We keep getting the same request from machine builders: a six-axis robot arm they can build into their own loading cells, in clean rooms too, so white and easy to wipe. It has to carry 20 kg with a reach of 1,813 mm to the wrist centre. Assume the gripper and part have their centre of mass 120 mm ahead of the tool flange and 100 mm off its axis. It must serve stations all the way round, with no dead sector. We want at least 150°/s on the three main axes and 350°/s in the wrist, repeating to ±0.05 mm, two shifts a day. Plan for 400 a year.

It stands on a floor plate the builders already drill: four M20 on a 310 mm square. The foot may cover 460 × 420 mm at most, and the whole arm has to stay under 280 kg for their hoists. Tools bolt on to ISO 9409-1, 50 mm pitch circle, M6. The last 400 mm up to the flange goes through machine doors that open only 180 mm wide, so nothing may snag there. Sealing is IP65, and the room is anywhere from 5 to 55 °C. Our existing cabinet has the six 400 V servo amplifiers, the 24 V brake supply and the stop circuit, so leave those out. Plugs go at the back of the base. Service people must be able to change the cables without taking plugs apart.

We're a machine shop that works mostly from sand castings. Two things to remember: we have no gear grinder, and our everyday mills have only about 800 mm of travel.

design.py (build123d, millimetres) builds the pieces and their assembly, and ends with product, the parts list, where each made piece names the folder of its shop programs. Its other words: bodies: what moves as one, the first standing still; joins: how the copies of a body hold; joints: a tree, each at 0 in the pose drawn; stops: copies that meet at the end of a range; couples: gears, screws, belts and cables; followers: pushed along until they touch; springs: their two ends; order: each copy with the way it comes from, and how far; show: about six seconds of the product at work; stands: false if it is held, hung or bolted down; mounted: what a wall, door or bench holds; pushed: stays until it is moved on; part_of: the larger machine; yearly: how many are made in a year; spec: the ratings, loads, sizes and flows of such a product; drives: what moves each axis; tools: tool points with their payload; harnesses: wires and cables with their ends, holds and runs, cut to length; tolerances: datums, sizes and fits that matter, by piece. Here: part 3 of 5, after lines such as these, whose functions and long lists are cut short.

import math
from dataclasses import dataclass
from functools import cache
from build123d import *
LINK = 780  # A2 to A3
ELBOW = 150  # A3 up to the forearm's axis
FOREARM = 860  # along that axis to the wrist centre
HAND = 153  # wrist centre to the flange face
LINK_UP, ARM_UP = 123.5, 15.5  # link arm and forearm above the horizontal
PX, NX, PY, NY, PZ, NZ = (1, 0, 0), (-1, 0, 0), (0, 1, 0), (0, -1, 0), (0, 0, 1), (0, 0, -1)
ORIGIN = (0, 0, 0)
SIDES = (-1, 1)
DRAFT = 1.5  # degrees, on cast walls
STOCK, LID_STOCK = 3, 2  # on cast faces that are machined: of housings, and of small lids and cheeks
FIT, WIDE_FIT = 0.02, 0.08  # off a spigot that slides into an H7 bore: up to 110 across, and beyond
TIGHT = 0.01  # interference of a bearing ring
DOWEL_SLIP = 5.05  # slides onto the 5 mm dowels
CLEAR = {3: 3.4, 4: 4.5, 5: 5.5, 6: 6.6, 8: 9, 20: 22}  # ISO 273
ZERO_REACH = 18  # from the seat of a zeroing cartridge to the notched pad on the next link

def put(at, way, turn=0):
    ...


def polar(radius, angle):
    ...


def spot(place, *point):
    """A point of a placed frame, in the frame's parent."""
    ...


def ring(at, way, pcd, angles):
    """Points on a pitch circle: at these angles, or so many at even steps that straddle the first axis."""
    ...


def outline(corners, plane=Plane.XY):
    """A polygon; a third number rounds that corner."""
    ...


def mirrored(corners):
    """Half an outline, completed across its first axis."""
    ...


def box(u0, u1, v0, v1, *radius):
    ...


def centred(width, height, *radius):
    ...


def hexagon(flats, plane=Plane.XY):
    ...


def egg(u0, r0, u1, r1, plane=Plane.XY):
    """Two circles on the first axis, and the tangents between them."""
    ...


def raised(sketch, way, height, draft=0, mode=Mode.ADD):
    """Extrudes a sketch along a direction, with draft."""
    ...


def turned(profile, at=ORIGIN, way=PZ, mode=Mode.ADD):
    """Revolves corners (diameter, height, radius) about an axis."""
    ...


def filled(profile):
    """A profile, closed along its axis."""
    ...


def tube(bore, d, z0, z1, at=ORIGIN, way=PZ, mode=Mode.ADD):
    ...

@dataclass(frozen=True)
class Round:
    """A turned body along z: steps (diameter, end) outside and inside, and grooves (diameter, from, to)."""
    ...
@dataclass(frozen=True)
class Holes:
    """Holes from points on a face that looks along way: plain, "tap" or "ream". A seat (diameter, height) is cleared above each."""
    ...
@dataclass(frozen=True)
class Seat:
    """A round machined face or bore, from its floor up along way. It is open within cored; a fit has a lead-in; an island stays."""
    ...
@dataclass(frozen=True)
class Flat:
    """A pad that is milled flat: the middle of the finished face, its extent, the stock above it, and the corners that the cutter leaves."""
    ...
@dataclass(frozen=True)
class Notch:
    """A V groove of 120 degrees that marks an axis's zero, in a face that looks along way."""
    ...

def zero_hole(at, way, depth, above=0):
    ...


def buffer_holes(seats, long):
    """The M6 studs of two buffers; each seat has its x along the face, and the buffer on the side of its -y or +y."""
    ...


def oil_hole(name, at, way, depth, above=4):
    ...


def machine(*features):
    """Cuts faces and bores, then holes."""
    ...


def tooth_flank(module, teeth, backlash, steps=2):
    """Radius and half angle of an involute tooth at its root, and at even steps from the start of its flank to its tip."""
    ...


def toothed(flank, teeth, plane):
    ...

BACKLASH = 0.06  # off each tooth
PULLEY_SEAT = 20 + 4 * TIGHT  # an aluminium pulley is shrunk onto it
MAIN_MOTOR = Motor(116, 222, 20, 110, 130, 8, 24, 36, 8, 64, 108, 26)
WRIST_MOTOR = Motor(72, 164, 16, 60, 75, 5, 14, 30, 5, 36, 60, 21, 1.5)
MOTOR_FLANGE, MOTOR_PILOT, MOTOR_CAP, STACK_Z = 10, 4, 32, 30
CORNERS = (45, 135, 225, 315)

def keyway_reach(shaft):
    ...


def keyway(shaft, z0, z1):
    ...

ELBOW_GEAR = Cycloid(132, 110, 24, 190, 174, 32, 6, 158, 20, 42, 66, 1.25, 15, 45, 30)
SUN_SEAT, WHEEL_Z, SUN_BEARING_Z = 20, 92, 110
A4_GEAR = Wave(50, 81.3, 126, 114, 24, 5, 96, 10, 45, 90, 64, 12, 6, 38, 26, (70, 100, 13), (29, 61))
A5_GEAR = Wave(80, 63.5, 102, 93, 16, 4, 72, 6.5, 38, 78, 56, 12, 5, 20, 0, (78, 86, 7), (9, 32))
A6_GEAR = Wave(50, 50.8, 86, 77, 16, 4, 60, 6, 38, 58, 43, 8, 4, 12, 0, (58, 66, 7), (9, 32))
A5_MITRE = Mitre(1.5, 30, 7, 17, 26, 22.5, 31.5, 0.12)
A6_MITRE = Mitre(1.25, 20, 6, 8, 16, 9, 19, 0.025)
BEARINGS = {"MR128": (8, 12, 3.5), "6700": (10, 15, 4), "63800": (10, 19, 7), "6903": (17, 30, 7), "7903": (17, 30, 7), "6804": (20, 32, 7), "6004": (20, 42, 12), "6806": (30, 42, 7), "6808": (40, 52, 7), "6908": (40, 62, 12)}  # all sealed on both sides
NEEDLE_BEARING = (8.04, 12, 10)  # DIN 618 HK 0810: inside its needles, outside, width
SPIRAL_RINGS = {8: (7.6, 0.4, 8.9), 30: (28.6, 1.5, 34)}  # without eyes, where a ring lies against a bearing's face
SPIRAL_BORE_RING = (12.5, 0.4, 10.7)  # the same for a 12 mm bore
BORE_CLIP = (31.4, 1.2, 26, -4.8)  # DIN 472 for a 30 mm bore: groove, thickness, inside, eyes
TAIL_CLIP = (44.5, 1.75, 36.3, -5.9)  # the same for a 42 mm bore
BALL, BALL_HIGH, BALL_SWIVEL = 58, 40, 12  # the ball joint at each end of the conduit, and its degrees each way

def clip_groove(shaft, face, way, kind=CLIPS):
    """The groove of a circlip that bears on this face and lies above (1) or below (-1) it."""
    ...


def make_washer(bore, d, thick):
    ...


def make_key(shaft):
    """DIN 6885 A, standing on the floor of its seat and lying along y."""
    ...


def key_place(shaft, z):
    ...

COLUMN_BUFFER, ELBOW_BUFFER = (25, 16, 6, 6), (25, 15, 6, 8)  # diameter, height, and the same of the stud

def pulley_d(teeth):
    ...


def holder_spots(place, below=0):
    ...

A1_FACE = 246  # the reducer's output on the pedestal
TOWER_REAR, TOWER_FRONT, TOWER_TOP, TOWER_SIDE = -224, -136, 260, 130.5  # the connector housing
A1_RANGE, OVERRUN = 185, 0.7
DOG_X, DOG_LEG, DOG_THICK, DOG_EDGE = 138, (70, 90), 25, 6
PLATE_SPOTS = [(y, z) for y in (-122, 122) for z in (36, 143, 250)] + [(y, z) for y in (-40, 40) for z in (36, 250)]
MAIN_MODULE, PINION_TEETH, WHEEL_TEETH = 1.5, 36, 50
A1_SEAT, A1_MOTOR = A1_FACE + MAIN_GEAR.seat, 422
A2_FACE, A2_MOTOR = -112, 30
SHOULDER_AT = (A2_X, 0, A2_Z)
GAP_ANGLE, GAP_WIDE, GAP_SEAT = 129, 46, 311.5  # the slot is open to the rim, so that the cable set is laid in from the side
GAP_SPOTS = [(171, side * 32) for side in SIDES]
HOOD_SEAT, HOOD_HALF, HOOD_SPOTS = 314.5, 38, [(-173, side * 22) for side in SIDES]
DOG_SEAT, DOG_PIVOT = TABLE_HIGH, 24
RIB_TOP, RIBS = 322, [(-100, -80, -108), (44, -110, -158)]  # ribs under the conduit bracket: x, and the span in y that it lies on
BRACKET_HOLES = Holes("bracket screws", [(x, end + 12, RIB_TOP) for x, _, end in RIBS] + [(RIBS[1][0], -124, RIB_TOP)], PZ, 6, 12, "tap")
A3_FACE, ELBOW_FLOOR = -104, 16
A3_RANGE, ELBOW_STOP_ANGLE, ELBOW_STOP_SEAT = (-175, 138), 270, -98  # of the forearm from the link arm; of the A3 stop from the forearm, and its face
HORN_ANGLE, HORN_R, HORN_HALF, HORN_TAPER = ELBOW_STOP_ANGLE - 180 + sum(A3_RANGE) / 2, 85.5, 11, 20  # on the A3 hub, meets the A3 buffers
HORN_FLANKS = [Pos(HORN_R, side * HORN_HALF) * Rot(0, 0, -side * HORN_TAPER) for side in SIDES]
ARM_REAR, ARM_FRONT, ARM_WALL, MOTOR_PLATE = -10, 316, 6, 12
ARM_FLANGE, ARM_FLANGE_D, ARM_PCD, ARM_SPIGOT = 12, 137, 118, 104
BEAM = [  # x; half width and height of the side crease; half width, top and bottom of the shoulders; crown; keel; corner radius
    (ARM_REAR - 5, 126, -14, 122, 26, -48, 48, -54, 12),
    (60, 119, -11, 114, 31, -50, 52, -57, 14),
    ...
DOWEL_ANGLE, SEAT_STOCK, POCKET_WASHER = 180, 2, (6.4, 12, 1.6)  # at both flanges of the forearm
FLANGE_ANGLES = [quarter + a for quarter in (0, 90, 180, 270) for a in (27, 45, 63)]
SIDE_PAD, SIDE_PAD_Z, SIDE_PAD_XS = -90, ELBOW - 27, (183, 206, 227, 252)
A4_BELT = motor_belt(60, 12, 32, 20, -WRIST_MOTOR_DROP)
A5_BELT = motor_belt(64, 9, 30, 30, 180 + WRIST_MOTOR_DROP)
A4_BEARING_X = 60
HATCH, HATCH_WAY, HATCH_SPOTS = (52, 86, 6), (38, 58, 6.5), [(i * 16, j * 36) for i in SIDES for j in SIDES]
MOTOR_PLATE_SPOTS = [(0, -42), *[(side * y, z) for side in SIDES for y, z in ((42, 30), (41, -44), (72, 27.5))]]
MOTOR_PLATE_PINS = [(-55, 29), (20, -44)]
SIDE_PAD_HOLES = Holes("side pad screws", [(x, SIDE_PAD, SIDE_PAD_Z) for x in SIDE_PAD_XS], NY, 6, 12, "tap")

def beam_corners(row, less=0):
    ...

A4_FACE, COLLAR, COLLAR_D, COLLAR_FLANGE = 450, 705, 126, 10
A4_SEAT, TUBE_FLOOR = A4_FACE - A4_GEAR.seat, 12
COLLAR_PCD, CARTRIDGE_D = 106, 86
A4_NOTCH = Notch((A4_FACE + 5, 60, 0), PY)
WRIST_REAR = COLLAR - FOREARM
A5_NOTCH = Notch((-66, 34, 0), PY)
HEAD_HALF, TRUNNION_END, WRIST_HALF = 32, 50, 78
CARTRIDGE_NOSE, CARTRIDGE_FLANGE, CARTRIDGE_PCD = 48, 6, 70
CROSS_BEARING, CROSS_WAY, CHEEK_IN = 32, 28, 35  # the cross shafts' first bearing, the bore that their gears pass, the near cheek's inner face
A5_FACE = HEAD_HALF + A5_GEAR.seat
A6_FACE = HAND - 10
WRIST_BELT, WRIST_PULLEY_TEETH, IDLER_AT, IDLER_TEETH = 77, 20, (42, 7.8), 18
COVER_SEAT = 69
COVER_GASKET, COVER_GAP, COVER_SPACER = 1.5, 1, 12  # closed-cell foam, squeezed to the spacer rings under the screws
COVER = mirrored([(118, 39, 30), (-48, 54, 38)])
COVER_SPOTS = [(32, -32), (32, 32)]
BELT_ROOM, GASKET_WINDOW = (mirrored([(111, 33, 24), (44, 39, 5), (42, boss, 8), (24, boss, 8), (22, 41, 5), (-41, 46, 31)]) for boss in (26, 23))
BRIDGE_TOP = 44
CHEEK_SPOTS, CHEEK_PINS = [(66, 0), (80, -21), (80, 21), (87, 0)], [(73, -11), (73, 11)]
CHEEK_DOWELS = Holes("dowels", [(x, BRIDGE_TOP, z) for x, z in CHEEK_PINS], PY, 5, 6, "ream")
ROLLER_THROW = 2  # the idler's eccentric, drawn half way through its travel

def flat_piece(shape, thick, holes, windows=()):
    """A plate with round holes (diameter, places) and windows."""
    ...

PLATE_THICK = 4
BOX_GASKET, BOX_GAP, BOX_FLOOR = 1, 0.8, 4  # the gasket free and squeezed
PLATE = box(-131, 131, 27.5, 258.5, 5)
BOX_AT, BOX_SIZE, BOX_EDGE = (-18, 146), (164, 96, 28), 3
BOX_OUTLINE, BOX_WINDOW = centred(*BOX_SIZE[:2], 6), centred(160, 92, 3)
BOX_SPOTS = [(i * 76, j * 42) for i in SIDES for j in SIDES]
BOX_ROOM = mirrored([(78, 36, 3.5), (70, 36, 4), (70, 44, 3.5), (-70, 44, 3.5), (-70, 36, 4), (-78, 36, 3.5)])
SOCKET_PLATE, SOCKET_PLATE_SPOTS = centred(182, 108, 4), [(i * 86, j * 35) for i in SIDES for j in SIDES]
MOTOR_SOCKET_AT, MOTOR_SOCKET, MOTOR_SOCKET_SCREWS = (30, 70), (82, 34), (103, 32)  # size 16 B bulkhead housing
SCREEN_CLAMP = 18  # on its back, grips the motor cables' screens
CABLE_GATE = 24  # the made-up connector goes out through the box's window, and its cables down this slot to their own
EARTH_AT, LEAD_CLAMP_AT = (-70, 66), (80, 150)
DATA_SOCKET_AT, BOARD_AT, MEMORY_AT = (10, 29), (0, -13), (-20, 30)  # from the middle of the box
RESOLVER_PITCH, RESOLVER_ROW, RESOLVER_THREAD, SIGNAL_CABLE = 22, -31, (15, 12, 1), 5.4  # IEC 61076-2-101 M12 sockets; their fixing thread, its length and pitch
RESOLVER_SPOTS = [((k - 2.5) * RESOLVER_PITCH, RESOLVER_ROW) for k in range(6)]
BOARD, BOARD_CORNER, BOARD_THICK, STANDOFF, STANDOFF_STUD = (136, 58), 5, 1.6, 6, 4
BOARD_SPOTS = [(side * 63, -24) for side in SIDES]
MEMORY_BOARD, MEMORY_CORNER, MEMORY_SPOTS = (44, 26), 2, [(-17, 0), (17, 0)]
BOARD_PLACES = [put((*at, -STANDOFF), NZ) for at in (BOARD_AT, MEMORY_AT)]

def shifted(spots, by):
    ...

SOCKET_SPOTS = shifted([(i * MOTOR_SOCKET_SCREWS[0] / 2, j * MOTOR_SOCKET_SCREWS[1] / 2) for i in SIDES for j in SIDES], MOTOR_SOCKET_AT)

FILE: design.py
PLATE_THREADS = [
    Holes(name, [(*at, PLATE_THICK) for at in spots], PZ, d, PLATE_THICK, "tap", True)
    for name, spots, d in (("motor connector", SOCKET_SPOTS, 4), ("earth screw", [EARTH_AT], 6), ("socket plate", shifted(SOCKET_PLATE_SPOTS, BOX_AT), 4), ("lead clamp", [LEAD_CLAMP_AT], 5))
]
BOX_SCREWS = Holes("box screws", [(*at, 4.5 - BOX_SIZE[2]) for at in BOX_SPOTS], NZ, CLEAR[4], BOX_SIZE[2] - 4.5, through=True, seat=(7.5, 4.5))
DATA_PAD, DATA_PAD_HIGH = 26, 1
DATA_THREAD = Holes("data connector", [(*DATA_SOCKET_AT, -BOX_SIZE[2] - DATA_PAD_HIGH)], NZ, 16, BOX_FLOOR + DATA_PAD_HIGH, "tap", True, fine=1)
BOX_CUTS = [Flat("rim", ORIGIN, PZ, BOX_SIZE[0] + 10, BOX_SIZE[1] + 2, LID_STOCK), Seat("connector pad", DATA_THREAD.spots[0], NZ, DATA_PAD + 4, LID_STOCK), BOX_SCREWS, DATA_THREAD]
BOX_THREADS = Holes("box screws", [(*at, 0) for at in BOX_SPOTS], NZ, 4, PLATE_THICK, "tap", True)
STANDOFF_THREADS = Holes("standoffs", [spot(place, *at, -STANDOFF) for place, spots in zip(BOARD_PLACES, (BOARD_SPOTS, MEMORY_SPOTS)) for at in spots], NZ, 3, PLATE_THICK, "tap", True)


def connector_blank():
    windows = [outline(shifted(BOX_WINDOW, BOX_AT)), outline(shifted(centred(*MOTOR_SOCKET, 2), MOTOR_SOCKET_AT))]
    windows.append(outline(shifted(box(-CABLE_GATE / 2, CABLE_GATE / 2, 0, BOX_AT[1] - MOTOR_SOCKET_AT[1]), MOTOR_SOCKET_AT)))
    return flat_piece(outline(PLATE), PLATE_THICK, [(CLEAR[5], PLATE_SPOTS)], windows)


def make_connector_plate():
    with BuildPart() as plate:
        add(connector_blank())
        machine(*PLATE_THREADS)
    return plate.part


def make_box_gasket():
    return flat_piece(outline(BOX_OUTLINE), BOX_GASKET, [(CLEAR[4], BOX_SPOTS)], [outline(BOX_ROOM)])


@cache
def box_casting():
    parting, wall = Plane.XY.offset(BOX_FLOOR - BOX_SIZE[2]), BOX_SIZE[2] - BOX_FLOOR + LID_STOCK
    with BuildPart() as room:
        raised(outline(BOX_ROOM, Plane.XY.offset(LID_STOCK)), NZ, wall, DRAFT)
        fillet(room.edges().group_by(Axis.Z)[0], 2.5)
    with BuildPart() as case:
        raised(outline(BOX_OUTLINE, parting), NZ, BOX_FLOOR, DRAFT)
        fillet(case.edges().group_by(Axis.Z)[0], BOX_EDGE)
        raised(outline(BOX_OUTLINE, parting), PZ, wall, 1)
        turned(filled([(DATA_PAD + 1, -DATA_PAD_HIGH), (DATA_PAD, LID_STOCK)]), DATA_THREAD.spots[0], NZ)
        fillet(case.edges().filter_by(GeomType.CIRCLE).sort_by(SortBy.LENGTH)[-1], 2)
        add(room.part, mode=Mode.SUBTRACT)
    return case.part


def make_converter_box():
    with BuildPart() as case:
        add(box_casting())
        machine(*BOX_CUTS)
    return case.part


def socket_blank():
    return flat_piece(outline(SOCKET_PLATE), PLATE_THICK, [(CLEAR[4], SOCKET_PLATE_SPOTS), (RESOLVER_THREAD[0] + 0.4, RESOLVER_SPOTS)])


def make_socket_plate():
    with BuildPart() as plate:
        add(socket_blank())
        machine(BOX_THREADS, STANDOFF_THREADS)
    return plate.part


def make_resolver_socket():
    """Stands on the board, and seals against the plate with an O-ring in its shoulder."""
    d, long, _ = RESOLVER_THREAD
    with BuildPart() as socket:
        raised(hexagon(17), NZ, STANDOFF)
        Round(0, [(d, long)], [(0, long - 9), (12, long)], edge=0).build()
        tube(0, 8, 0, long - 1)
    return socket.part


def make_resolver_board():
    return flat_piece(outline(centred(*BOARD, BOARD_CORNER)), BOARD_THICK, [(3.2, BOARD_SPOTS)])


def make_memory_board():
    return flat_piece(outline(centred(*MEMORY_BOARD, MEMORY_CORNER)), BOARD_THICK, [(3.2, MEMORY_SPOTS)])


def make_standoff():
    with BuildPart() as standoff:
        raised(hexagon(5.5), PZ, STANDOFF)
        tube(0, 3, -STANDOFF_STUD, 0)
        tube(0, 3, 1, STANDOFF, mode=Mode.SUBTRACT)
    return standoff.part


def make_motor_connector():
    with BuildPart() as socket:
        raised(outline(centred(113, 43, 4)), NZ, 4)
        raised(outline(centred(93, 40, 4)), NZ, 28)
        raised(outline(centred(MOTOR_SOCKET[0] - 2, MOTOR_SOCKET[1] - 2, 2)), PZ, 12)
        raised(outline(centred(MOTOR_SOCKET[0] - 16, MOTOR_SOCKET[1] - 4, 2)), PZ, SCREEN_CLAMP)
        raised(outline(centred(*MOTOR_SOCKET, 2), Plane.XY.offset(-16)), NZ, 12, mode=Mode.SUBTRACT)
        with BuildSketch(Plane.XY.offset(-16)):
            with GridLocations(6, 8, 12, 3):
                Circle(1.25)
        extrude(amount=-9)
        machine(Holes("flange", [(u - MOTOR_SOCKET_AT[0], v - MOTOR_SOCKET_AT[1], 0) for u, v in SOCKET_SPOTS], PZ, CLEAR[4], 4, through=True))
    return socket.part


def make_data_connector():
    with BuildPart() as socket:
        raised(hexagon(20), NZ, 4)
        Round(-18, [(12, -2), (16, 10)], [(9, -8), (0, 10)], edge=0.3).build()
    return socket.part


# ---------------------------------------------------------------- conduit brackets, stops and zeroing
BRACKET, BRACKET_BEND = 4, 4
# Both ball holders aim the conduit outward and down, so that it arches clear of the link arm and takes much of each joint's turn as twist.
COLUMN_BALL, COLUMN_BALL_DIP, COLUMN_TAB = (-30, -140, 380), 20, 36  # the ball's centre, degrees below the level, width of the bracket's upright; raised for that dip
COLUMN_HOLDER = put((COLUMN_BALL[0] - BALL_HIGH, *COLUMN_BALL[1:]), PX, 180 + COLUMN_BALL_DIP)
COLUMN_FOLD, (TAB_NEAR, TAB_FAR) = COLUMN_BALL[0] - BALL_HIGH + BRACKET_BEND, (COLUMN_BALL[1] + side * COLUMN_TAB / 2 for side in SIDES)
COLUMN_BRACKET = [
    (-133, -83, 3), (-96, TAB_FAR + 5, 10), (COLUMN_FOLD + 5, TAB_FAR + 5, 2), (COLUMN_FOLD + 5, TAB_FAR, 2), (COLUMN_FOLD, TAB_FAR), (COLUMN_FOLD, TAB_NEAR),
    (58, TAB_NEAR, 5), (58, -114, 5), (-48, -104, 20), (-86, -83, 5),
]
COLUMN_BRACKET_FLANGE = ((COLUMN_FOLD, TAB_NEAR, 0), PY, COLUMN_TAB, COLUMN_BALL[2] + 23 - RIB_TOP)
COLUMN_BRACKET_HOLES = Holes("screws", holder_spots(Pos(0, 0, -RIB_TOP) * COLUMN_HOLDER, BRACKET), NX, CLEAR[6], BRACKET, through=True)
SLOT_COVER = box(162, 180, -40, 40, 4)
SLOT_COVER_FLANGE = ((SLOT_COVER[1][0], GAP_WIDE / 2 - 1, 0), NY, GAP_WIDE - 2, 29)  # closes the gap in the rim: start, direction, length, height
HOOD, HOOD_SHEET, HOOD_BEND = (-180, -160.5, -128, 63), 2.5, 3  # over the cables behind the A1 motor: x of its toe, wall and roof's edge, and its height
ARM_BALL, ARM_BALL_TURN, SHELF_DIP, SHELF_Z = (210, -23, 0), 50, 30, 110  # the holder's foot under the shelf of the arm's bracket; the shelf's slope, and the height of its bend
AT_SHELF = Pos(0, SIDE_PAD - BRACKET - BRACKET_BEND, SHELF_Z) * Rot(SHELF_DIP, 0, 0) * Pos(0, 0, -BRACKET - BRACKET_BEND)
ARM_HOLDER = put(ARM_BALL, NZ, ARM_BALL_TURN)
ARM_BRACKET = [(172, 0), (172, -14, 5), (198, -47, 5), (234, -17, 5), (226, -5, 3), (216, -5, 2), (216, 0)]
ARM_BRACKET_FLANGE = ((*ARM_BRACKET[0], 0), PX, ARM_BRACKET[-1][0] - ARM_BRACKET[0][0], 28, 90 - SHELF_DIP)
ARM_BRACKET_HOLES = Holes("screws", [spot(AT_SHELF.inverse(), *at) for at in SIDE_PAD_HOLES.spots[:2]], spot(Rot(-SHELF_DIP, 0, 0), *PY), CLEAR[6], BRACKET + 1, through=True)
DOG = [(-14, 0), (14, 0), (22, 12, 9), (46, 10, 20), (DOG_LEG[0], -2, 10), (DOG_LEG[0], -53), (DOG_LEG[1], -53), (DOG_LEG[1], 20, 8), (44, 38, 50), (-14, 38, 18)]
DOG_BORE = Holes("pivot", [ORIGIN], NY, 18, 26, "ream")
DOG_PIN = Round(-30, [(DOG_PIVOT + 6, -24.8), (DOG_PIVOT - 0.05, 0.2), (DOG_BORE.d + 3 * TIGHT, DOG_BORE.depth - 0.5)])  # pressed into the dog; its end play takes up the cast table
DOG_PIN_THREAD = Holes("puller thread", [(0, 0, DOG_PIN.start)], NZ, 8, 12, "tap")
# The A3 stop is a crescent on the reducer's flange, under six of its screws; the lug in its middle backs both buffers
AT_STOP, STOP_THICK, STOP_FOOT = put((0, ELBOW_STOP_SEAT, 0), NY, ELBOW_STOP_ANGLE), ELBOW_BUFFER[0], A3_FACE + ELBOW_GEAR.front - ELBOW_STOP_SEAT
STOP_GAP = 180 - (A3_RANGE[1] - A3_RANGE[0]) / 2 - OVERRUN  # from the A3 stop to the horn that touches its buffer
ELBOW_SEATS = [Rot(0, 0, -side * STOP_GAP) * flank * Pos(0, side * ELBOW_BUFFER[1], STOP_THICK / 2) for side, flank in zip(SIDES, HORN_FLANKS)]
ELBOW_STOP, STOP_SPAN = (ELBOW_GEAR.pilot / 2 - 0.8, ELBOW_GEAR.flange / 2, 106), 45  # radius inside, outside at its ends and at its middle; degrees each way
STOP_SEAT_WIDE, STOP_SINK = 63, 6
STOP_FLANKS = [Flat("buffer seat", spot(seat, 20, -side * STOP_SEAT_WIDE / 2, -STOP_THICK / 2), PZ, 200, STOP_SEAT_WIDE, STOP_THICK, turn=-side * (STOP_GAP + HORN_TAPER)) for side, seat in zip(SIDES, ELBOW_SEATS)]
A3_BUFFERS = buffer_holes(ELBOW_SEATS, ELBOW_BUFFER[3])
A3_CASE_SPOTS = sorted(ring(ORIGIN, PZ, ELBOW_GEAR.case_pcd, ELBOW_GEAR.case_screws), key=lambda at: (-round(at[0]), at[1]))  # from the stop's middle outward
STOP_HEADS = Holes("sockets for two case screws' heads", [(x, y, -STOP_FOOT) for x, y, _ in A3_CASE_SPOTS[:2]], NZ, 10.5, 6.5)
STOP_SCREWS = Holes("screws", [(x, y, -STOP_SINK) for x, y, _ in A3_CASE_SPOTS[2:8]], PZ, CLEAR[6], STOP_FOOT - STOP_SINK, through=True, seat=(11, STOP_SINK))
ELBOW_STOP_CUTS = [*STOP_FLANKS, STOP_SCREWS, STOP_HEADS, *A3_BUFFERS]
# The zeroing gauge screws onto a cartridge and presses its feeler onto the next link; the axis is at its zero where the feeler is deepest in the notch.
FEELER_GAP, FEELER_TIP, FEELER_SPRING = 2.5, 0.4, (5, 0.4, 7, 1, 11)  # the spring: mean diameter, wire, turns, from, to
ZERO_CARTRIDGE = Round(-8, [(8, 0), (13, 10), (10, 17)], [(0, FEELER_SPRING[3]), (6, 17)], [(6.2, -2.5, 0), (8.6, 10, 12)], 0.3)
FEELER_GUIDE = Holes("guide", [(0, 0, ZERO_CARTRIDGE.start)], NZ, 3, 9, "ream", True)
FEELER = Round(-14, [(5.8, -FEELER_SPRING[4]), (4.2, -5), (2.95, 13.3), (2.95, ZERO_REACH - FEELER_GAP, FEELER_TIP)], grooves=[(2.3, 8, 8.7)], edge=0)
ZERO_BAR, ZERO_BAR_THICK = box(324, A4_NOTCH.at[0] + 10, -10, 10, 4), 12  # holds the A4 cartridge over the forearm's rim
ZERO_BAR_SEAT, ZERO_BAR_SCREWS, ZERO_BAR_PINS = A4_NOTCH.at[1] + ZERO_REACH - ZERO_BAR_THICK, (340, 352), (330, 362)
A4_ZERO = zero_hole((A4_NOTCH.at[0], 0, ZERO_BAR_THICK), PZ, ZERO_BAR_THICK)
ZERO_BAR_CUTS = [
    Holes("screws", [(x, 0, ZERO_BAR_THICK) for x in ZERO_BAR_SCREWS], PZ, CLEAR[6], ZERO_BAR_THICK, through=True),
    Holes("dowels", [(x, 0, ZERO_BAR_THICK) for x in ZERO_BAR_PINS], PZ, 5, ZERO_BAR_THICK, "ream", True), A4_ZERO,
]


def flange_up(at, way, length, height, angle=90):
    """A bend and its flange, on an edge that starts at this point of the sheet's underside and runs along way; the height counts from the outer corner."""
    r, slope = BRACKET_BEND + BRACKET, math.tan(math.radians(angle / 2))
    tip = Vector(r * slope, 0) + Vector(polar(height, angle))
    corners = [(-1, 0), (r * slope, 0, r), tuple(tip)[:2], tuple(tip + Vector(polar(BRACKET, angle + 90)))[:2], (BRACKET_BEND * slope, BRACKET, BRACKET_BEND), (-1, BRACKET)]
    raised(outline(corners, Plane(at, x_dir=Vector(PZ).cross(Vector(way)), z_dir=way)), way, length)


def column_shelf():
    return flat_piece(outline(COLUMN_BRACKET), BRACKET, [(CLEAR[6], BRACKET_HOLES.spots)])


def make_column_bracket():
    with BuildPart() as bracket:
        add(column_shelf())
        flange_up(*COLUMN_BRACKET_FLANGE)
        machine(COLUMN_BRACKET_HOLES)
    return bracket.part


def slot_shelf():
    return flat_piece(outline(SLOT_COVER), BRACKET, [(CLEAR[6], GAP_SPOTS)])


def make_slot_cover():
    with BuildPart() as cover:
        add(slot_shelf())
        flange_up(*SLOT_COVER_FLANGE)
    return cover.part

def make_cable_hood():
    (toe, wall, edge, high), t, r = HOOD, HOOD_SHEET, HOOD_BEND
    section = [(toe, 0), (wall + t, 0, r + t), (wall + t, high - t, r), (edge, high - t), (edge, high), (wall, high, r + t), (wall, t, r), (toe, t)]
    with BuildPart() as hood:
        raised(outline(section, Plane.XZ.offset(HOOD_HALF)), PY, 2 * HOOD_HALF)
        machine(Holes("screws", [(*at, t) for at in HOOD_SPOTS], PZ, CLEAR[5], t, through=True))
    return hood.part


def arm_shelf():
    return flat_piece(outline(ARM_BRACKET), BRACKET, [(CLEAR[6], holder_spots(ARM_HOLDER))])


def make_arm_bracket():
    with BuildPart() as bracket:
        add(arm_shelf())
        flange_up(*ARM_BRACKET_FLANGE)
        machine(ARM_BRACKET_HOLES)
    return bracket.part


def make_stop_dog():
    with BuildPart() as dog:
        raised(outline(DOG, Plane.XY.offset(-DOG_THICK / 2)), PZ, DOG_THICK)
        fillet(dog.edges().filter_by(Plane.XY), DOG_EDGE)
        machine(DOG_BORE)
    return dog.part


def round_piece(body, *features):
    with BuildPart() as piece:
        body.build()
        machine(*features)
    return piece.part


ZERO_THREAD, GAUGE_THREAD = (8, ZERO_CARTRIDGE.start, -2.5), (10, ZERO_CARTRIDGE.end, 12, 1)  # size, from, to, fine pitch
ZERO_FLATS = [Flat("spanner flat", (0, side * 7.5, 4), PZ, 12, 4, 6) for side in SIDES]


def make_dog_pin():
    return round_piece(DOG_PIN, DOG_PIN_THREAD)


def stop_outline():
    inside, ends, middle = ELBOW_STOP
    with BuildSketch(Plane.XY.offset(-STOP_FOOT)) as crescent:
        with BuildLine():
            near = ThreePointArc(polar(inside, -STOP_SPAN), (inside, 0), polar(inside, STOP_SPAN))
            far = ThreePointArc(polar(ends, -STOP_SPAN), (middle, 0), polar(ends, STOP_SPAN))
            Line(near @ 0, far @ 0)
            Line(near @ 1, far @ 1)
        make_face()
        fillet(crescent.vertices(), 6)
    return crescent.sketch


def make_elbow_stop():
    with BuildPart() as stop:
        raised(stop_outline(), PZ, STOP_FOOT + STOP_THICK)
        machine(*ELBOW_STOP_CUTS)
    return stop.part


def make_zeroing_cartridge():
    return round_piece(ZERO_CARTRIDGE, *ZERO_FLATS, FEELER_GUIDE)


def make_feeler():
    return round_piece(FEELER)


def make_feeler_spring():
    d, wire, turns, z0, z1 = FEELER_SPRING
    with BuildPart() as spring:
        with BuildLine():
            coil = Helix((z1 - z0 - wire) / turns, z1 - z0 - wire, d / 2, (0, 0, z0 + wire / 2))
        with BuildSketch(Plane(coil @ 0, z_dir=coil % 0)):
            Circle(wire / 2)
        sweep(is_frenet=True)
    return spring.part


def make_zeroing_bar():
    with BuildPart() as bar:
        raised(outline(ZERO_BAR), PZ, ZERO_BAR_THICK)
        machine(*ZERO_BAR_CUTS)
    return bar.part


# ---------------------------------------------------------------- gears, pulleys and shafts
@dataclass(frozen=True)
class Wheel:
    """A turned blank with teeth on one of its steps: involute, or HTD 5M where the module is 0."""

    blank: Round
    module: float
    teeth: int
    z0: float
    z1: float
    keyed: int = 0


def tip_d(module, teeth):
    return module * (teeth + 2)


def motor_wheel(m, module, teeth, hub, face):
    """Sits against the shoulder of a motor's shaft; z runs out from the motor's flange, and the teeth follow the steps of the hub."""
    z0, z1 = hub[-1][1], hub[-1][1] + face
    outside = [*hub, (tip_d(module, teeth) if module else pulley_d(teeth), z1)]
    return Wheel(Round(MOTOR_PILOT + 1, outside, [(m.shaft, m.reach + 1), (m.shaft + 6, z1)], edge=0.3), module, teeth, z0, z1, m.shaft)


def journal(bearing, end):
    """The steps of a long hub that runs in a bearing of its own, just behind its teeth."""
    bore, _, width = BEARINGS[bearing]
    return [(bore - 1.5, end - width - 1), (bore + TIGHT, end)]


def main_pinion(flange_z, bearing=None):
    z0 = flange_z - WHEEL_Z - 15
    hub = [*journal(bearing, flange_z - SUN_BEARING_Z), (46, z0)] if bearing else [(42, z0)]
    return motor_wheel(MAIN_MOTOR, MAIN_MODULE, PINION_TEETH, hub, 16)


def motor_pulley(belt, z0, bearing=None):
    teeth, end = belt.pulleys[1][2], z0 - PULLEY_FLANGE
    hub = journal(bearing, end) if bearing else [(30, end)]
    return motor_wheel(WRIST_MOTOR, 0, teeth, [*hub, (round(pulley_d(teeth) + 3.5), z0)], belt.wide + 2)


def spline_neck(teeth, z0):
    """The hob's run-out beside a spline."""
    return (SPLINE_MODULE * (teeth - 2.6), z0, z0 + SPLINE_NECK)


def spline_socket(teeth):
    """The section of the broach for an involute spline."""
    *flank, (tip, half) = tooth_flank(SPLINE_MODULE, teeth, BACKLASH - SPLINE_PLAY, 5)[1:]
    flank.append((tip + 0.1, half))
    return [polar(r, 360 * k / teeth + side * half) for k in range(teeth) for side in SIDES for r, half in flank[::-side]]


WRIST_MOTOR_X, QUILL_FLANGE = ARM_REAR - MOTOR_PLATE, 8
WRIST_MOTOR_XS = (WRIST_MOTOR_X - QUILL_FLANGE, WRIST_MOTOR_X, WRIST_MOTOR_X)
A4_JOURNAL, A5_JOURNAL, A6_ROD = 30, 17, 8
PULLEY_FACE, PULLEY_FLANGE, GROOVE_D, GROOVE_DEEP = A5_BELT.wide + 2, 1.5, 3.2, 2.2
A5_PULLEY_X, CARTRIDGE_BEARING = 13, 40  # the second from the wrist centre
CUP_BEARING = A5_PULLEY_X + PULLEY_FACE + 2  # the A5 pulley runs on the A4 shaft's tail
A4_PULLEY_X = CUP_BEARING + BEARINGS["6806"][2] + SPIRAL_RINGS[A4_JOURNAL][1]
A4_PULLEY_END, A4_TEETH, A5_TEETH = A4_PULLEY_X + A4_BELT.wide + 2, A4_BELT.pulleys[0][2], A5_BELT.pulleys[0][2]
# The teeth of pinions and centre wheels are finish-hobbed before their thin case is hardened, as the shop has no gear grinder
A1_PINION, A2_PINION = main_pinion(A1_MOTOR - A1_FACE, "6908"), main_pinion(A2_MOTOR - A2_FACE)
CENTRE_WHEEL = Wheel(Round(WHEEL_Z, [(tip_d(MAIN_MODULE, WHEEL_TEETH), WHEEL_Z + 14), (30, SUN_BEARING_Z)], [(SUN_SEAT, SUN_BEARING_Z)], edge=0.3), MAIN_MODULE, WHEEL_TEETH, WHEEL_Z, WHEEL_Z + 14, SUN_SEAT)
A4_MOTOR_PULLEY, MOTOR_PULLEY = motor_pulley(A4_BELT, A4_PULLEY_X - WRIST_MOTOR_XS[0], "6806"), motor_pulley(A5_BELT, A5_PULLEY_X - WRIST_MOTOR_XS[1])
A4_PULLEY = Wheel(Round(A4_PULLEY_X, [(pulley_d(A4_TEETH), A4_PULLEY_END), (54, A4_PULLEY_END + PULLEY_FLANGE), (36, A4_BEARING_X)], [(A4_JOURNAL, A4_BEARING_X)], edge=0.3), 0, A4_TEETH, A4_PULLEY_X, A4_PULLEY_END, A4_JOURNAL)
SHAFT_PULLEY = Wheel(Round(A5_PULLEY_X, [(pulley_d(A5_TEETH), A5_PULLEY_X + PULLEY_FACE), (50, CUP_BEARING + 7)], [(20, CUP_BEARING - 1), (38, CUP_BEARING), (42 - 3 * TIGHT, CUP_BEARING + 7)], edge=0.3), 0, A5_TEETH, A5_PULLEY_X, A5_PULLEY_X + PULLEY_FACE, PULLEY_SEAT)
CROSS_END = 64
WRIST_PULLEY = Wheel(Round(CROSS_BEARING + 14, [(21, CROSS_END - PULLEY_FACE - PULLEY_FLANGE), (35, CROSS_END - PULLEY_FACE), (pulley_d(WRIST_PULLEY_TEETH), CROSS_END)], [(12, CROSS_END)], edge=0.3), 0, WRIST_PULLEY_TEETH, CROSS_END - PULLEY_FACE, CROSS_END, 12)
ECCENTRIC = Round(0, [(12.8, 6), (10 - FIT / 2, 13)], edge=0.3)  # the idler's bearing slides onto it, and the screw's washer keeps it there
ECCENTRIC_CUTS = [Holes("screw", [(0, -ROLLER_THROW, ECCENTRIC.end)], PZ, CLEAR[4], ECCENTRIC.end, through=True), Holes("pin wrench", [(0, 3.4, ECCENTRIC.end)], PZ, 1.5, 4)]
IDLER_PULLEY = Wheel(Round(0.5, [(29, 4), (pulley_d(IDLER_TEETH), 4 + PULLEY_FACE)], [(16, 6), (19 - 2 * TIGHT, 4 + PULLEY_FACE)], edge=0.3), 0, IDLER_TEETH, 4, 4 + PULLEY_FACE)

# The wrist plugs onto the long shafts of A5 and A6 with greased splines, which also take up offset and growth.
SPLINE_MODULE, SPLINE_PLAY, SPLINE_NECK, END_PLAY = 0.5, 0.015, 10, 0.5
A5_SPLINE, A5_SPLINE_LONG, A6_SPLINE, A6_SPLINE_LONG = 32, 14, 14, 10  # teeth and length
A5_TAIL, A5_TIP, A6_TAIL = COLLAR - 26, FOREARM - A5_MITRE.front + 2.2, COLLAR - 50
A4_HUB, A5_MOUTH, A6_MOUTH = A4_FACE - A4_GEAR.back, A5_TAIL + A5_SPLINE_LONG + 1, A6_TAIL + A6_SPLINE_LONG + 1
COUPLING_FLOOR, COUPLING_HUB = WRIST_MOTOR_X + WRIST_MOTOR.reach + 0.5, A5_PULLEY_X - 1
COUPLING_TIP = COUPLING_HUB + SPLINE_NECK + A6_SPLINE_LONG
STEADY_SEAT = [(15.2, 146), (15, 150), (14.8, 151)]  # diameter and depth from each end of the A5 shaft, for the two bearings that keep the A6 shaft from whirling
STEADY_XS = (A5_PULLEY_X + STEADY_SEAT[0][1], A5_MOUTH - STEADY_SEAT[1][1])
A5_BORE = [(d, A5_PULLEY_X + depth) for d, depth in STEADY_SEAT] + [(d, A5_MOUTH - depth) for (d, _), (_, depth) in zip([(14, 0), *STEADY_SEAT[::-1]], [*STEADY_SEAT[::-1], (0, 0)])]
A4_SHAFT = Round(CUP_BEARING, [(A4_JOURNAL, A4_BEARING_X + 7), (32, A4_HUB - 14), (A4_JOURNAL + FIT, A4_HUB + 2)], [(22, A4_HUB + 2)], [clip_groove(A4_JOURNAL, A4_PULLEY_X, -1, SPIRAL_RINGS)], 0.25)
A5_SHAFT = Round(A5_PULLEY_X, [(PULLEY_SEAT, CUP_BEARING), (20, A5_MOUTH)], A5_BORE, [clip_groove(20, A4_FACE + END_PLAY, 1)], 0.3)
A6_SHAFT = Round(COUPLING_TIP - A6_SPLINE_LONG - 1, [(10 - FIT / 2, A6_MOUTH)], [(7, A6_MOUTH)], edge=0.3)  # slides through its two bearings
A5_SOCKETS = [(A5_SPLINE, A5_TAIL - 2 * END_PLAY, A5_MOUTH)]  # teeth, from, to
A6_SOCKETS = [(A6_SPLINE, A6_SHAFT.start, COUPLING_TIP + END_PLAY), (A6_SPLINE, A6_TAIL - END_PLAY, A6_MOUTH)]
COUPLING = Wheel(Round(ARM_REAR + 1, [(28, COUPLING_HUB), (A6_ROD, COUPLING_TIP)], [(WRIST_MOTOR.shaft + FIT, COUPLING_FLOOR), (0, COUPLING_TIP)], [spline_neck(A6_SPLINE, COUPLING_HUB)], 0.3), SPLINE_MODULE, A6_SPLINE, COUPLING_TIP - A6_SPLINE_LONG, COUPLING_TIP)
COUPLING_KEYWAY = Flat("keyway", (keyway_reach(WRIST_MOTOR.shaft) / 2, 0, COUPLING_FLOOR), NZ, keyway_reach(WRIST_MOTOR.shaft) + 5, 5, COUPLING_FLOOR - COUPLING.blank.start, 2.45)
# The A6 pinion shaft runs on needles behind its gear; a ball bearing at its tail locates it.
ROD_BEARING, ROD_NEEDLES = A5_TAIL + 2, A5_TIP - 0.3 - NEEDLE_BEARING[2]
ROD_SHOULDER, ROD_SEAL = ROD_BEARING + BEARINGS["MR128"][2], (A6_ROD, 12, ROD_NEEDLES - 3.5, ROD_NEEDLES - 0.5)
ROD_RINGS = [(ROD_BEARING, -1), (ROD_SHOULDER, 1)]
ROD_CLIPS = [(FOREARM - A6_MITRE.back, -1), (FOREARM - A6_MITRE.front, 1)]
A5_PINION_SHAFT = Wheel(Round(
    A5_TAIL, [(A5_JOURNAL, A5_TAIL + A5_SPLINE_LONG + SPLINE_NECK), (20, FOREARM - CARTRIDGE_BEARING - 14), (A5_JOURNAL, A5_TIP)], [(12 - TIGHT, ROD_SHOULDER), (10, ROD_SEAL[2]), (12 - TIGHT, A5_TIP)],
    [spline_neck(A5_SPLINE, A5_TAIL + A5_SPLINE_LONG), clip_groove(A5_JOURNAL, FOREARM - A5_MITRE.front, 1)], 0.3,
), SPLINE_MODULE, A5_SPLINE, A5_TAIL, A5_TAIL + A5_SPLINE_LONG)
ROD_BORE_GROOVE = Seat("ring groove", (0, 0, ROD_BEARING), NZ, SPIRAL_BORE_RING[0], SPIRAL_BORE_RING[1] + 0.1, 12, undercut=True)
A6_PINION_SHAFT = Wheel(Round(
    A6_TAIL, [(A6_ROD, FOREARM - A6_MITRE.front + 2)], grooves=[spline_neck(A6_SPLINE, A6_TAIL + A6_SPLINE_LONG), *[clip_groove(A6_ROD, *at, SPIRAL_RINGS) for at in ROD_RINGS], *[clip_groove(A6_ROD, *at) for at in ROD_CLIPS]], edge=0.3,
), SPLINE_MODULE, A6_SPLINE, A6_TAIL, A6_TAIL + A6_SPLINE_LONG)
MITRE_SHIM = (17.1, 24, 0.5)  # between each cross shaft's collar and its bearings, picked to leave its mesh 0.03 to 0.05 of backlash
CROSS_COLLAR = CROSS_BEARING - MITRE_SHIM[2]
CROSS_SHAFT = Round(A6_MITRE.front - 2, [(A6_MITRE.bore, A6_MITRE.back), (12, CROSS_COLLAR - 6), (20, CROSS_COLLAR), (17, CROSS_BEARING + 13.7), (12 - FIT / 2, CROSS_END - 0.5)], grooves=[clip_groove(A6_MITRE.bore, A6_MITRE.front, -1)], edge=0.3)
CROSS_THREAD = Holes("end screw", [(0, 0, CROSS_SHAFT.end)], PZ, 5, 10, "tap")
A4_KEYS = [(A4_JOURNAL, A4_PULLEY_X + 8), (A4_JOURNAL, A4_HUB - 6)]
A5_KEYS = [(PULLEY_SEAT, A5_PULLEY_X + 6), (A5_JOURNAL, FOREARM - A5_MITRE.front - 4.8)]
A6_KEYS = [(A6_ROD, FOREARM - A6_MITRE.front - 5)]
CROSS_KEYS = [(A6_MITRE.bore, A6_MITRE.front + 5), (12, CROSS_END - 9)]
MITRE_SPACER = Round(A5_MITRE.back, [(21, CARTRIDGE_BEARING)], [(17.1, CARTRIDGE_BEARING)], edge=0.3)  # faced to set the backlash
TAIL_BEARING = WRIST_REAR + 2
SHAFT_SEAL, CARTRIDGE_SEAL, NOSE_GROOVE = (20, CROSS_WAY, 0, 4), -62, (CARTRIDGE_NOSE - 3.2, -57, -54.2)  # keep the oil in the wrist's head
CARTRIDGE = Round(WRIST_REAR - 3, [(CARTRIDGE_D - FIT, WRIST_REAR + CARTRIDGE_FLANGE), (CARTRIDGE_NOSE - FIT, -37)], [(42, TAIL_BEARING + 12), (38, CARTRIDGE_SEAL), (CROSS_WAY, CARTRIDGE_SEAL + 4), (CROSS_WAY - 2, -CARTRIDGE_BEARING - 14), (30, -37)], [NOSE_GROOVE])
CARTRIDGE_CUTS = [
    Seat("circlip groove", (0, 0, -CARTRIDGE_BEARING), PZ, BORE_CLIP[0], BORE_CLIP[1] + 0.1, 30, undercut=True),
    Seat("circlip groove", (0, 0, TAIL_BEARING), NZ, TAIL_CLIP[0], TAIL_CLIP[1] + 0.1, 42, undercut=True),
    Holes("screws", ring((0, 0, CARTRIDGE.start), NZ, CARTRIDGE_PCD, (0, 90, 180, 270)), NZ, CLEAR[4], CARTRIDGE_FLANGE + 3, through=True),
]


def key_seats(keys):
    for d, z in keys:
        add(key_place(d, z) * make_key(d), mode=Mode.SUBTRACT)


def make_wheel(w, keys=()):
    with BuildPart() as wheel:
        w.blank.build()
        with BuildSketch(Plane.XY.offset(w.z0)):
            if w.module:
                Circle(tip_d(w.module, w.teeth) / 2 + 1)
                *flank, (tip, half) = tooth_flank(w.module, w.teeth, BACKLASH)
                add(toothed([*flank, (tip + 0.02, half)], w.teeth, Plane.XY), mode=Mode.SUBTRACT)
            else:
                with PolarLocations(pulley_d(w.teeth) / 2 - GROOVE_DEEP + 3, w.teeth):
                    SlotOverall(6, GROOVE_D)
        extrude(amount=w.z1 - w.z0, mode=Mode.SUBTRACT)
        if w.keyed:
            keyway(w.keyed, w.blank.start, w.blank.inside[0][1])
        key_seats(keys)
    return wheel.part


def make_shaft(body, keys, *features, sockets=()):
    with BuildPart() as shaft:
        body.build()
        machine(*features)
        key_seats(keys)
        for teeth, z0, z1 in sockets:
            raised(outline(spline_socket(teeth), Plane.XY.offset(z0)), PZ, z1 - z0, mode=Mode.SUBTRACT)
    return shaft.part


def make_a1_pinion():
    return make_wheel(A1_PINION)


def make_a2_pinion():
    return make_wheel(A2_PINION)


def make_centre_wheel():
    return make_wheel(CENTRE_WHEEL)


def make_a4_motor_pulley():
    return make_wheel(A4_MOTOR_PULLEY)


def make_a4_shaft_pulley():
    return make_wheel(A4_PULLEY)


def make_motor_pulley():
    return make_wheel(MOTOR_PULLEY)


def make_shaft_pulley():
    return make_wheel(SHAFT_PULLEY)


def make_wrist_pulley():
    return make_wheel(WRIST_PULLEY)


def make_pulley_flange():
    return make_washer(CLEAR[5], 35, PULLEY_FLANGE)


def make_roller_eccentric():
    return round_piece(ECCENTRIC, *ECCENTRIC_CUTS)


def make_idler_pulley():
    return make_wheel(IDLER_PULLEY)


def make_a4_shaft():
    return make_shaft(A4_SHAFT, A4_KEYS)


def make_a5_shaft():
    return make_shaft(A5_SHAFT, A5_KEYS[:1], sockets=A5_SOCKETS)


def make_a6_shaft():
    return make_shaft(A6_SHAFT, (), sockets=A6_SOCKETS)


def make_a6_coupling():
    with BuildPart() as coupling:
        add(make_wheel(COUPLING))
        machine(COUPLING_KEYWAY)
    return coupling.part


def make_a5_pinion_shaft():
    with BuildPart() as shaft:
        add(make_wheel(A5_PINION_SHAFT, A5_KEYS[1:]))
        machine(ROD_BORE_GROOVE)
    return shaft.part


def make_a6_pinion_shaft():
    return make_wheel(A6_PINION_SHAFT, A6_KEYS)


def make_cross_shaft():
    return make_shaft(CROSS_SHAFT, CROSS_KEYS, CROSS_THREAD)


def make_mitre_spacer():
    return round_piece(MITRE_SPACER)


def make_pinion_cartridge():
    return round_piece(CARTRIDGE, *CARTRIDGE_CUTS)


# ---------------------------------------------------------------- machined housings and covers of the arm
WRIST_MOTOR_SPOTS = [A4_BELT.pulleys[1][:2], A5_BELT.pulleys[1][:2], (0, 0)]
MOTOR_PLATE_SCREWS = Holes("plate screws", [(*at, 5.5) for at in MOTOR_PLATE_SPOTS], NZ, CLEAR[5], MOTOR_PLATE - 5.5, through=True, seat=(10, 5.5))
FLANGE_CORD, FLANGE_RECESS = 2, 1.6  # the O-ring under each wrist motor's flange
PILOT_PLAY = (2 * WRIST_MOTOR.slide, 2 * WRIST_MOTOR.slide, 0)  # the outer motors slide in to take their belts, and out to tension them
FLANGE_RING = WRIST_MOTOR.pilot + PILOT_PLAY[0]
MOTOR_PLATE_CUTS = [
    *[Seat("O-ring recess", (*at, FLANGE_RECESS), NZ, FLANGE_RING + 2 * FLANGE_CORD, FLANGE_RECESS) for at in WRIST_MOTOR_SPOTS],
    *[Seat("motor pilot", (*at, MOTOR_PLATE), NZ, WRIST_MOTOR.pilot + play, MOTOR_PLATE - FLANGE_RECESS, fit=not play) for at, play in zip(WRIST_MOTOR_SPOTS, PILOT_PLAY)],
    Holes("motor screws", [p for at in WRIST_MOTOR_SPOTS for p in ring((*at, 0), NZ, WRIST_MOTOR.pcd, CORNERS)], NZ, 5, MOTOR_PLATE, "tap", True),  # they open into the belts' room; thread lock seals them
    MOTOR_PLATE_SCREWS,
    Holes("dowels", [(*at, 0) for at in MOTOR_PLATE_PINS], NZ, DOWEL_SLIP, MOTOR_PLATE, "ream", True),
]
# The quill sits on the A4 motor's pilot and slides with it; its nose holds the bearing that takes the belt's pull
QUILL_END = A4_MOTOR_PULLEY.z0 - PULLEY_FLANGE
QUILL_BEARING, QUILL_OUTLINE = QUILL_END - BEARINGS["6806"][2], centred(WRIST_MOTOR.side, WRIST_MOTOR.side, 6)
QUILL = Round(0, [(99, QUILL_FLANGE), (WRIST_MOTOR.pilot, QUILL_FLANGE + MOTOR_PILOT), (50, QUILL_END)], [(WRIST_MOTOR.pilot, MOTOR_PILOT + 0.5), (44, QUILL_BEARING - 2), (BEARINGS["6806"][1], QUILL_END)])
QUILL_SLOTS = [Flat("screw slot", at, NZ, CLEAR[5], CLEAR[5] + 2 * WRIST_MOTOR.slide, QUILL_FLANGE + 0.5, 2.7) for at in ring((0, 0, QUILL_FLANGE + 0.5), NZ, WRIST_MOTOR.pcd, CORNERS)]
A4_HOUSING = Round(ARM_FRONT - 3.5, [(ARM_SPIGOT - WIDE_FIT, ARM_FRONT), (138, A4_SEAT, 127)], [(A4_GEAR.pilot + 2, A4_SEAT - 30), (A4_GEAR.pilot, A4_SEAT)])
A4_GREASE = oil_hole("A4 grease plug", (0, -63, A4_FACE - A4_GEAR.cup[1]), NY, 16)
A4_GREASE_WAY = Holes("grease way", [(0, A4_GEAR.pilot / 2, A4_GEAR.cup[1])], PY, 3, 8, through=True)  # in the reducer's case
BAR_HOLES = Holes("zeroing bar screws", [(ZERO_BAR_SEAT, 0, x) for x in ZERO_BAR_SCREWS], PX, 6, ZERO_BAR_SEAT - A4_GEAR.pilot / 2 + 0.5, "tap", True)
BAR_DOWELS = Holes("dowels", [(ZERO_BAR_SEAT, 0, x) for x in ZERO_BAR_PINS], PX, 5, 6, "ream")
A4_HOUSING_CUTS = [
    A4_GREASE, Flat("zeroing bar seat", (ZERO_BAR_SEAT, 0, 348), PX, 24, 54, 4, 4.5), BAR_HOLES, BAR_DOWELS,
    Holes("arm screws", ring((0, 0, ARM_FRONT), NZ, ARM_PCD, FLANGE_ANGLES), NZ, 6, 15, "tap"),
    Holes("dowel", ring((0, 0, ARM_FRONT), NZ, ARM_PCD, [DOWEL_ANGLE]), NZ, DOWEL_SLIP, 7, "ream"),
    Holes("reducer case screws", ring((0, 0, A4_SEAT), PZ, A4_GEAR.case_pcd, A4_GEAR.case_screws), PZ, 5, 12, "tap"),
]
CHEEK, CHEEK_EDGE = (0, 57, 68, 44), 6
CHEEK_ROOM, CHEEK_FLOOR = A5_GEAR.case + 3, A5_FACE - 2
CHEEK_OUTPUT_HOLES = Holes("A5 output screws", ring((0, WRIST_HALF - 2, 0), PY, A5_GEAR.output_pcd, A5_GEAR.output_screws), PY, CLEAR[5], WRIST_HALF - 2 - A5_FACE, through=True, seat=(10, 2))
CHEEK_SCREWS = Holes("bridge screws", [(x, WRIST_HALF - 10, z) for x, z in CHEEK_SPOTS], PY, CLEAR[6], WRIST_HALF - 10 - BRIDGE_TOP, through=True, seat=(11, 10))
A5_ZERO = zero_hole(spot(Pos(A5_NOTCH.at), 0, ZERO_REACH, 0), PY, A5_NOTCH.at[1] + ZERO_REACH - BRIDGE_TOP, LID_STOCK)  # in an ear on the cheek's tail
CHEEK_CUTS = [
    Flat("inner face", (17, BRIDGE_TOP, 0), NY, 194, 2 * CHEEK[1] + 2, LID_STOCK),
    Seat("room for the reducer", (0, CHEEK_FLOOR, 0), NY, CHEEK_ROOM, CHEEK_FLOOR - BRIDGE_TOP, CHEEK_ROOM - 12),
    Seat("floor", (0, CHEEK_FLOOR, 0), NY, A5_GEAR.output + 2, LID_STOCK),
    Seat("A5 output register", (0, A5_FACE, 0), NY, A5_GEAR.output, 2, fit=True),
    Holes("dowels", CHEEK_DOWELS.spots, NY, DOWEL_SLIP, 7, "ream"), CHEEK_OUTPUT_HOLES, CHEEK_SCREWS, A5_ZERO,
]
COVER_THICK, COVER_EDGE = WRIST_HALF - COVER_SEAT - COVER_GAP, 4
COVER_SCREWS = Holes("cover screws", [(*at, COVER_THICK - 4) for at in COVER_SPOTS], PZ, CLEAR[6], COVER_THICK - 4, through=True, seat=(16, 4))
COVER_WALL, COVER_RECESS = 4.5, mirrored([(111, 33, 24), (47, 39, 5), (45, 20, 10), (19, 20, 10), (17, 41, 5), (-41, 46, 31)])
COVER_CUTS = [Flat("rim", (35, 0, 0), NZ, 176, 110, LID_STOCK), COVER_SCREWS]
TOOL_FLANGE = Round(A6_FACE - 1.5, [(63, HAND)], [(A6_GEAR.output, A6_FACE), (12, HAND - 6), (31.5, HAND)])  # ISO 9409-1-50-4-M6, with three more threads between
FLANGE_SCREWS = Holes("A6 output screws", ring((0, 0, HAND - 4.5), PZ, A6_GEAR.output_pcd, A6_GEAR.output_screws), PZ, CLEAR[4], HAND - 4.5 - A6_FACE, through=True, seat=(7.5, 4.5))
FLANGE_DOWEL = Holes("dowel", [(11.5, 0, 0)], NZ, DOWEL_SLIP, 7, through=True)  # in the A6 reducer's output, so that the flange fits one way only
A6_MARK = Notch((-A6_GEAR.case_pcd / 2, 0, A6_GEAR.front), NZ, length=12, depth=0.5)  # on the reducer's case; A6 is at its zero where the flange's mark meets it
TOOL_FLANGE_CUTS = [
    FLANGE_SCREWS, Holes("dowel", [(FLANGE_DOWEL.spots[0][0], 0, HAND - 6)], PZ, 5, HAND - 6 - A6_FACE, "ream", True),
    Notch((-TOOL_FLANGE.outside[0][0] / 2, 0, HAND - 6), NX, 90, 14, 0.5),
    Holes("tool screws", ring((0, 0, HAND), PZ, 50, range(135, 450, 45)), PZ, 6, HAND - A6_FACE, "tap", True),
    Holes("locating pin", ring((0, 0, HAND), PZ, 50, [90]), PZ, 6, 6, "ream"),
]


def make_motor_plate():
    with BuildPart() as plate:
        raised(outline(beam_corners(BEAM[0])), PZ, MOTOR_PLATE)
        machine(*MOTOR_PLATE_CUTS)
    return plate.part


def make_a4_quill():
    with BuildPart() as quill:
        QUILL.build()
        raised(outline(QUILL_OUTLINE), PZ, QUILL_END, mode=Mode.INTERSECT)
        machine(*QUILL_SLOTS)
    return quill.part


def make_belt_cover():
    return flat_piece(outline(centred(*HATCH)), PLATE_THICK, [(CLEAR[5], HATCH_SPOTS)])


def make_belt_cover_gasket():
    return flat_piece(outline(centred(*HATCH)), BOX_GASKET, [(CLEAR[5], HATCH_SPOTS)], [outline(centred(*HATCH_WAY))])


def a4_casting():
    """The cone stays as cast; ends and bore are turned."""
    (_, root), (wide, end, narrow) = A4_HOUSING.outside
    ends = (A4_HOUSING.start - STOCK, end + STOCK)
    bore = A4_GEAR.pilot - 2 * STOCK
    with BuildPart() as cone:
        turned([*[(wide + (narrow - wide) * (z - root) / (end - root), z) for z in ends], (bore, ends[1]), (bore - 5, ends[0])])
    return cone.part


def make_a4_housing():
    return round_piece(A4_HOUSING, *A4_HOUSING_CUTS)


def cheek_room():
    with BuildPart() as room:
        turned(filled([(CHEEK_ROOM - 2 * LID_STOCK, BRIDGE_TOP - LID_STOCK), (CHEEK_ROOM - 2 * STOCK, CHEEK_FLOOR - LID_STOCK, 3)]), ORIGIN, PY)
    return room.part


@cache
def cheek_casting():
    parting = Plane.XZ.offset(LID_STOCK - BRIDGE_TOP)
    with BuildSketch(parting) as ear:
        SlotCenterPoint((-50, 0), (A5_NOTCH.at[0], 0), 22)
    with BuildPart() as cheek:
        raised(egg(*CHEEK, parting), PY, LID_STOCK + WRIST_HALF - BRIDGE_TOP, 1)
        fillet(cheek.edges().group_by(Axis.Y)[-1], CHEEK_EDGE)
        raised(ear.sketch, PY, A5_ZERO.depth + 2 * LID_STOCK, DRAFT)
        add(cheek_room(), mode=Mode.SUBTRACT)
    return cheek.part


def make_swivel_cheek():
    with BuildPart() as cheek:
        add(cheek_casting())
        machine(*CHEEK_CUTS)
    return cheek.part


@cache
def cover_casting():
    parting, rim = Plane.XY.offset(COVER_THICK - COVER_WALL), COVER_THICK - COVER_WALL + LID_STOCK
    with BuildPart() as recess:
        raised(outline(COVER_RECESS, Plane.XY.offset(-LID_STOCK)), PZ, rim, 3)
        fillet(recess.edges().group_by(Axis.Z)[-1], 2.5)
    with BuildPart() as cover:
        raised(outline(COVER, parting), PZ, COVER_WALL, DRAFT)
        fillet(cover.edges().group_by(Axis.Z)[-1], COVER_EDGE)
        raised(outline(COVER, parting), NZ, rim, DRAFT)
        add(recess.part, mode=Mode.SUBTRACT)
    return cover.part


def make_wrist_cover():
    with BuildPart() as cover:
        add(cover_casting())
        machine(*COVER_CUTS)
    return cover.part


def make_cover_gasket():
    return flat_piece(outline(COVER), COVER_GASKET, [(COVER_SPACER, COVER_SPOTS)], [outline(GASKET_WINDOW)])


def make_tool_flange():
    return round_piece(TOOL_FLANGE, *TOOL_FLANGE_CUTS)


# ---------------------------------------------------------------- where the links stand
HERE, FLIP = Location(), Rot(180, 0, 0)
AT_LINK = Pos(*SHOULDER_AT) * Rot(0, -LINK_UP, 0)
AT_ARM = AT_LINK * Pos(LINK, 0, 0) * Rot(0, LINK_UP - ARM_UP, 0)
AT_FOREARM = AT_ARM * Pos(0, 0, ELBOW)
AT_WRIST = AT_FOREARM * Pos(FOREARM, 0, 0)
ALONG = AT_FOREARM * put(ORIGIN, PX)  # z along the forearm, for its turned pieces
AT_PLATE = put((TOWER_REAR - PLATE_THICK, 0, 0), PX)
AT_SOCKETS = AT_PLATE * Pos(*BOX_AT, -PLATE_THICK)
AT_BOX = AT_SOCKETS * Pos(0, 0, -BOX_GAP)
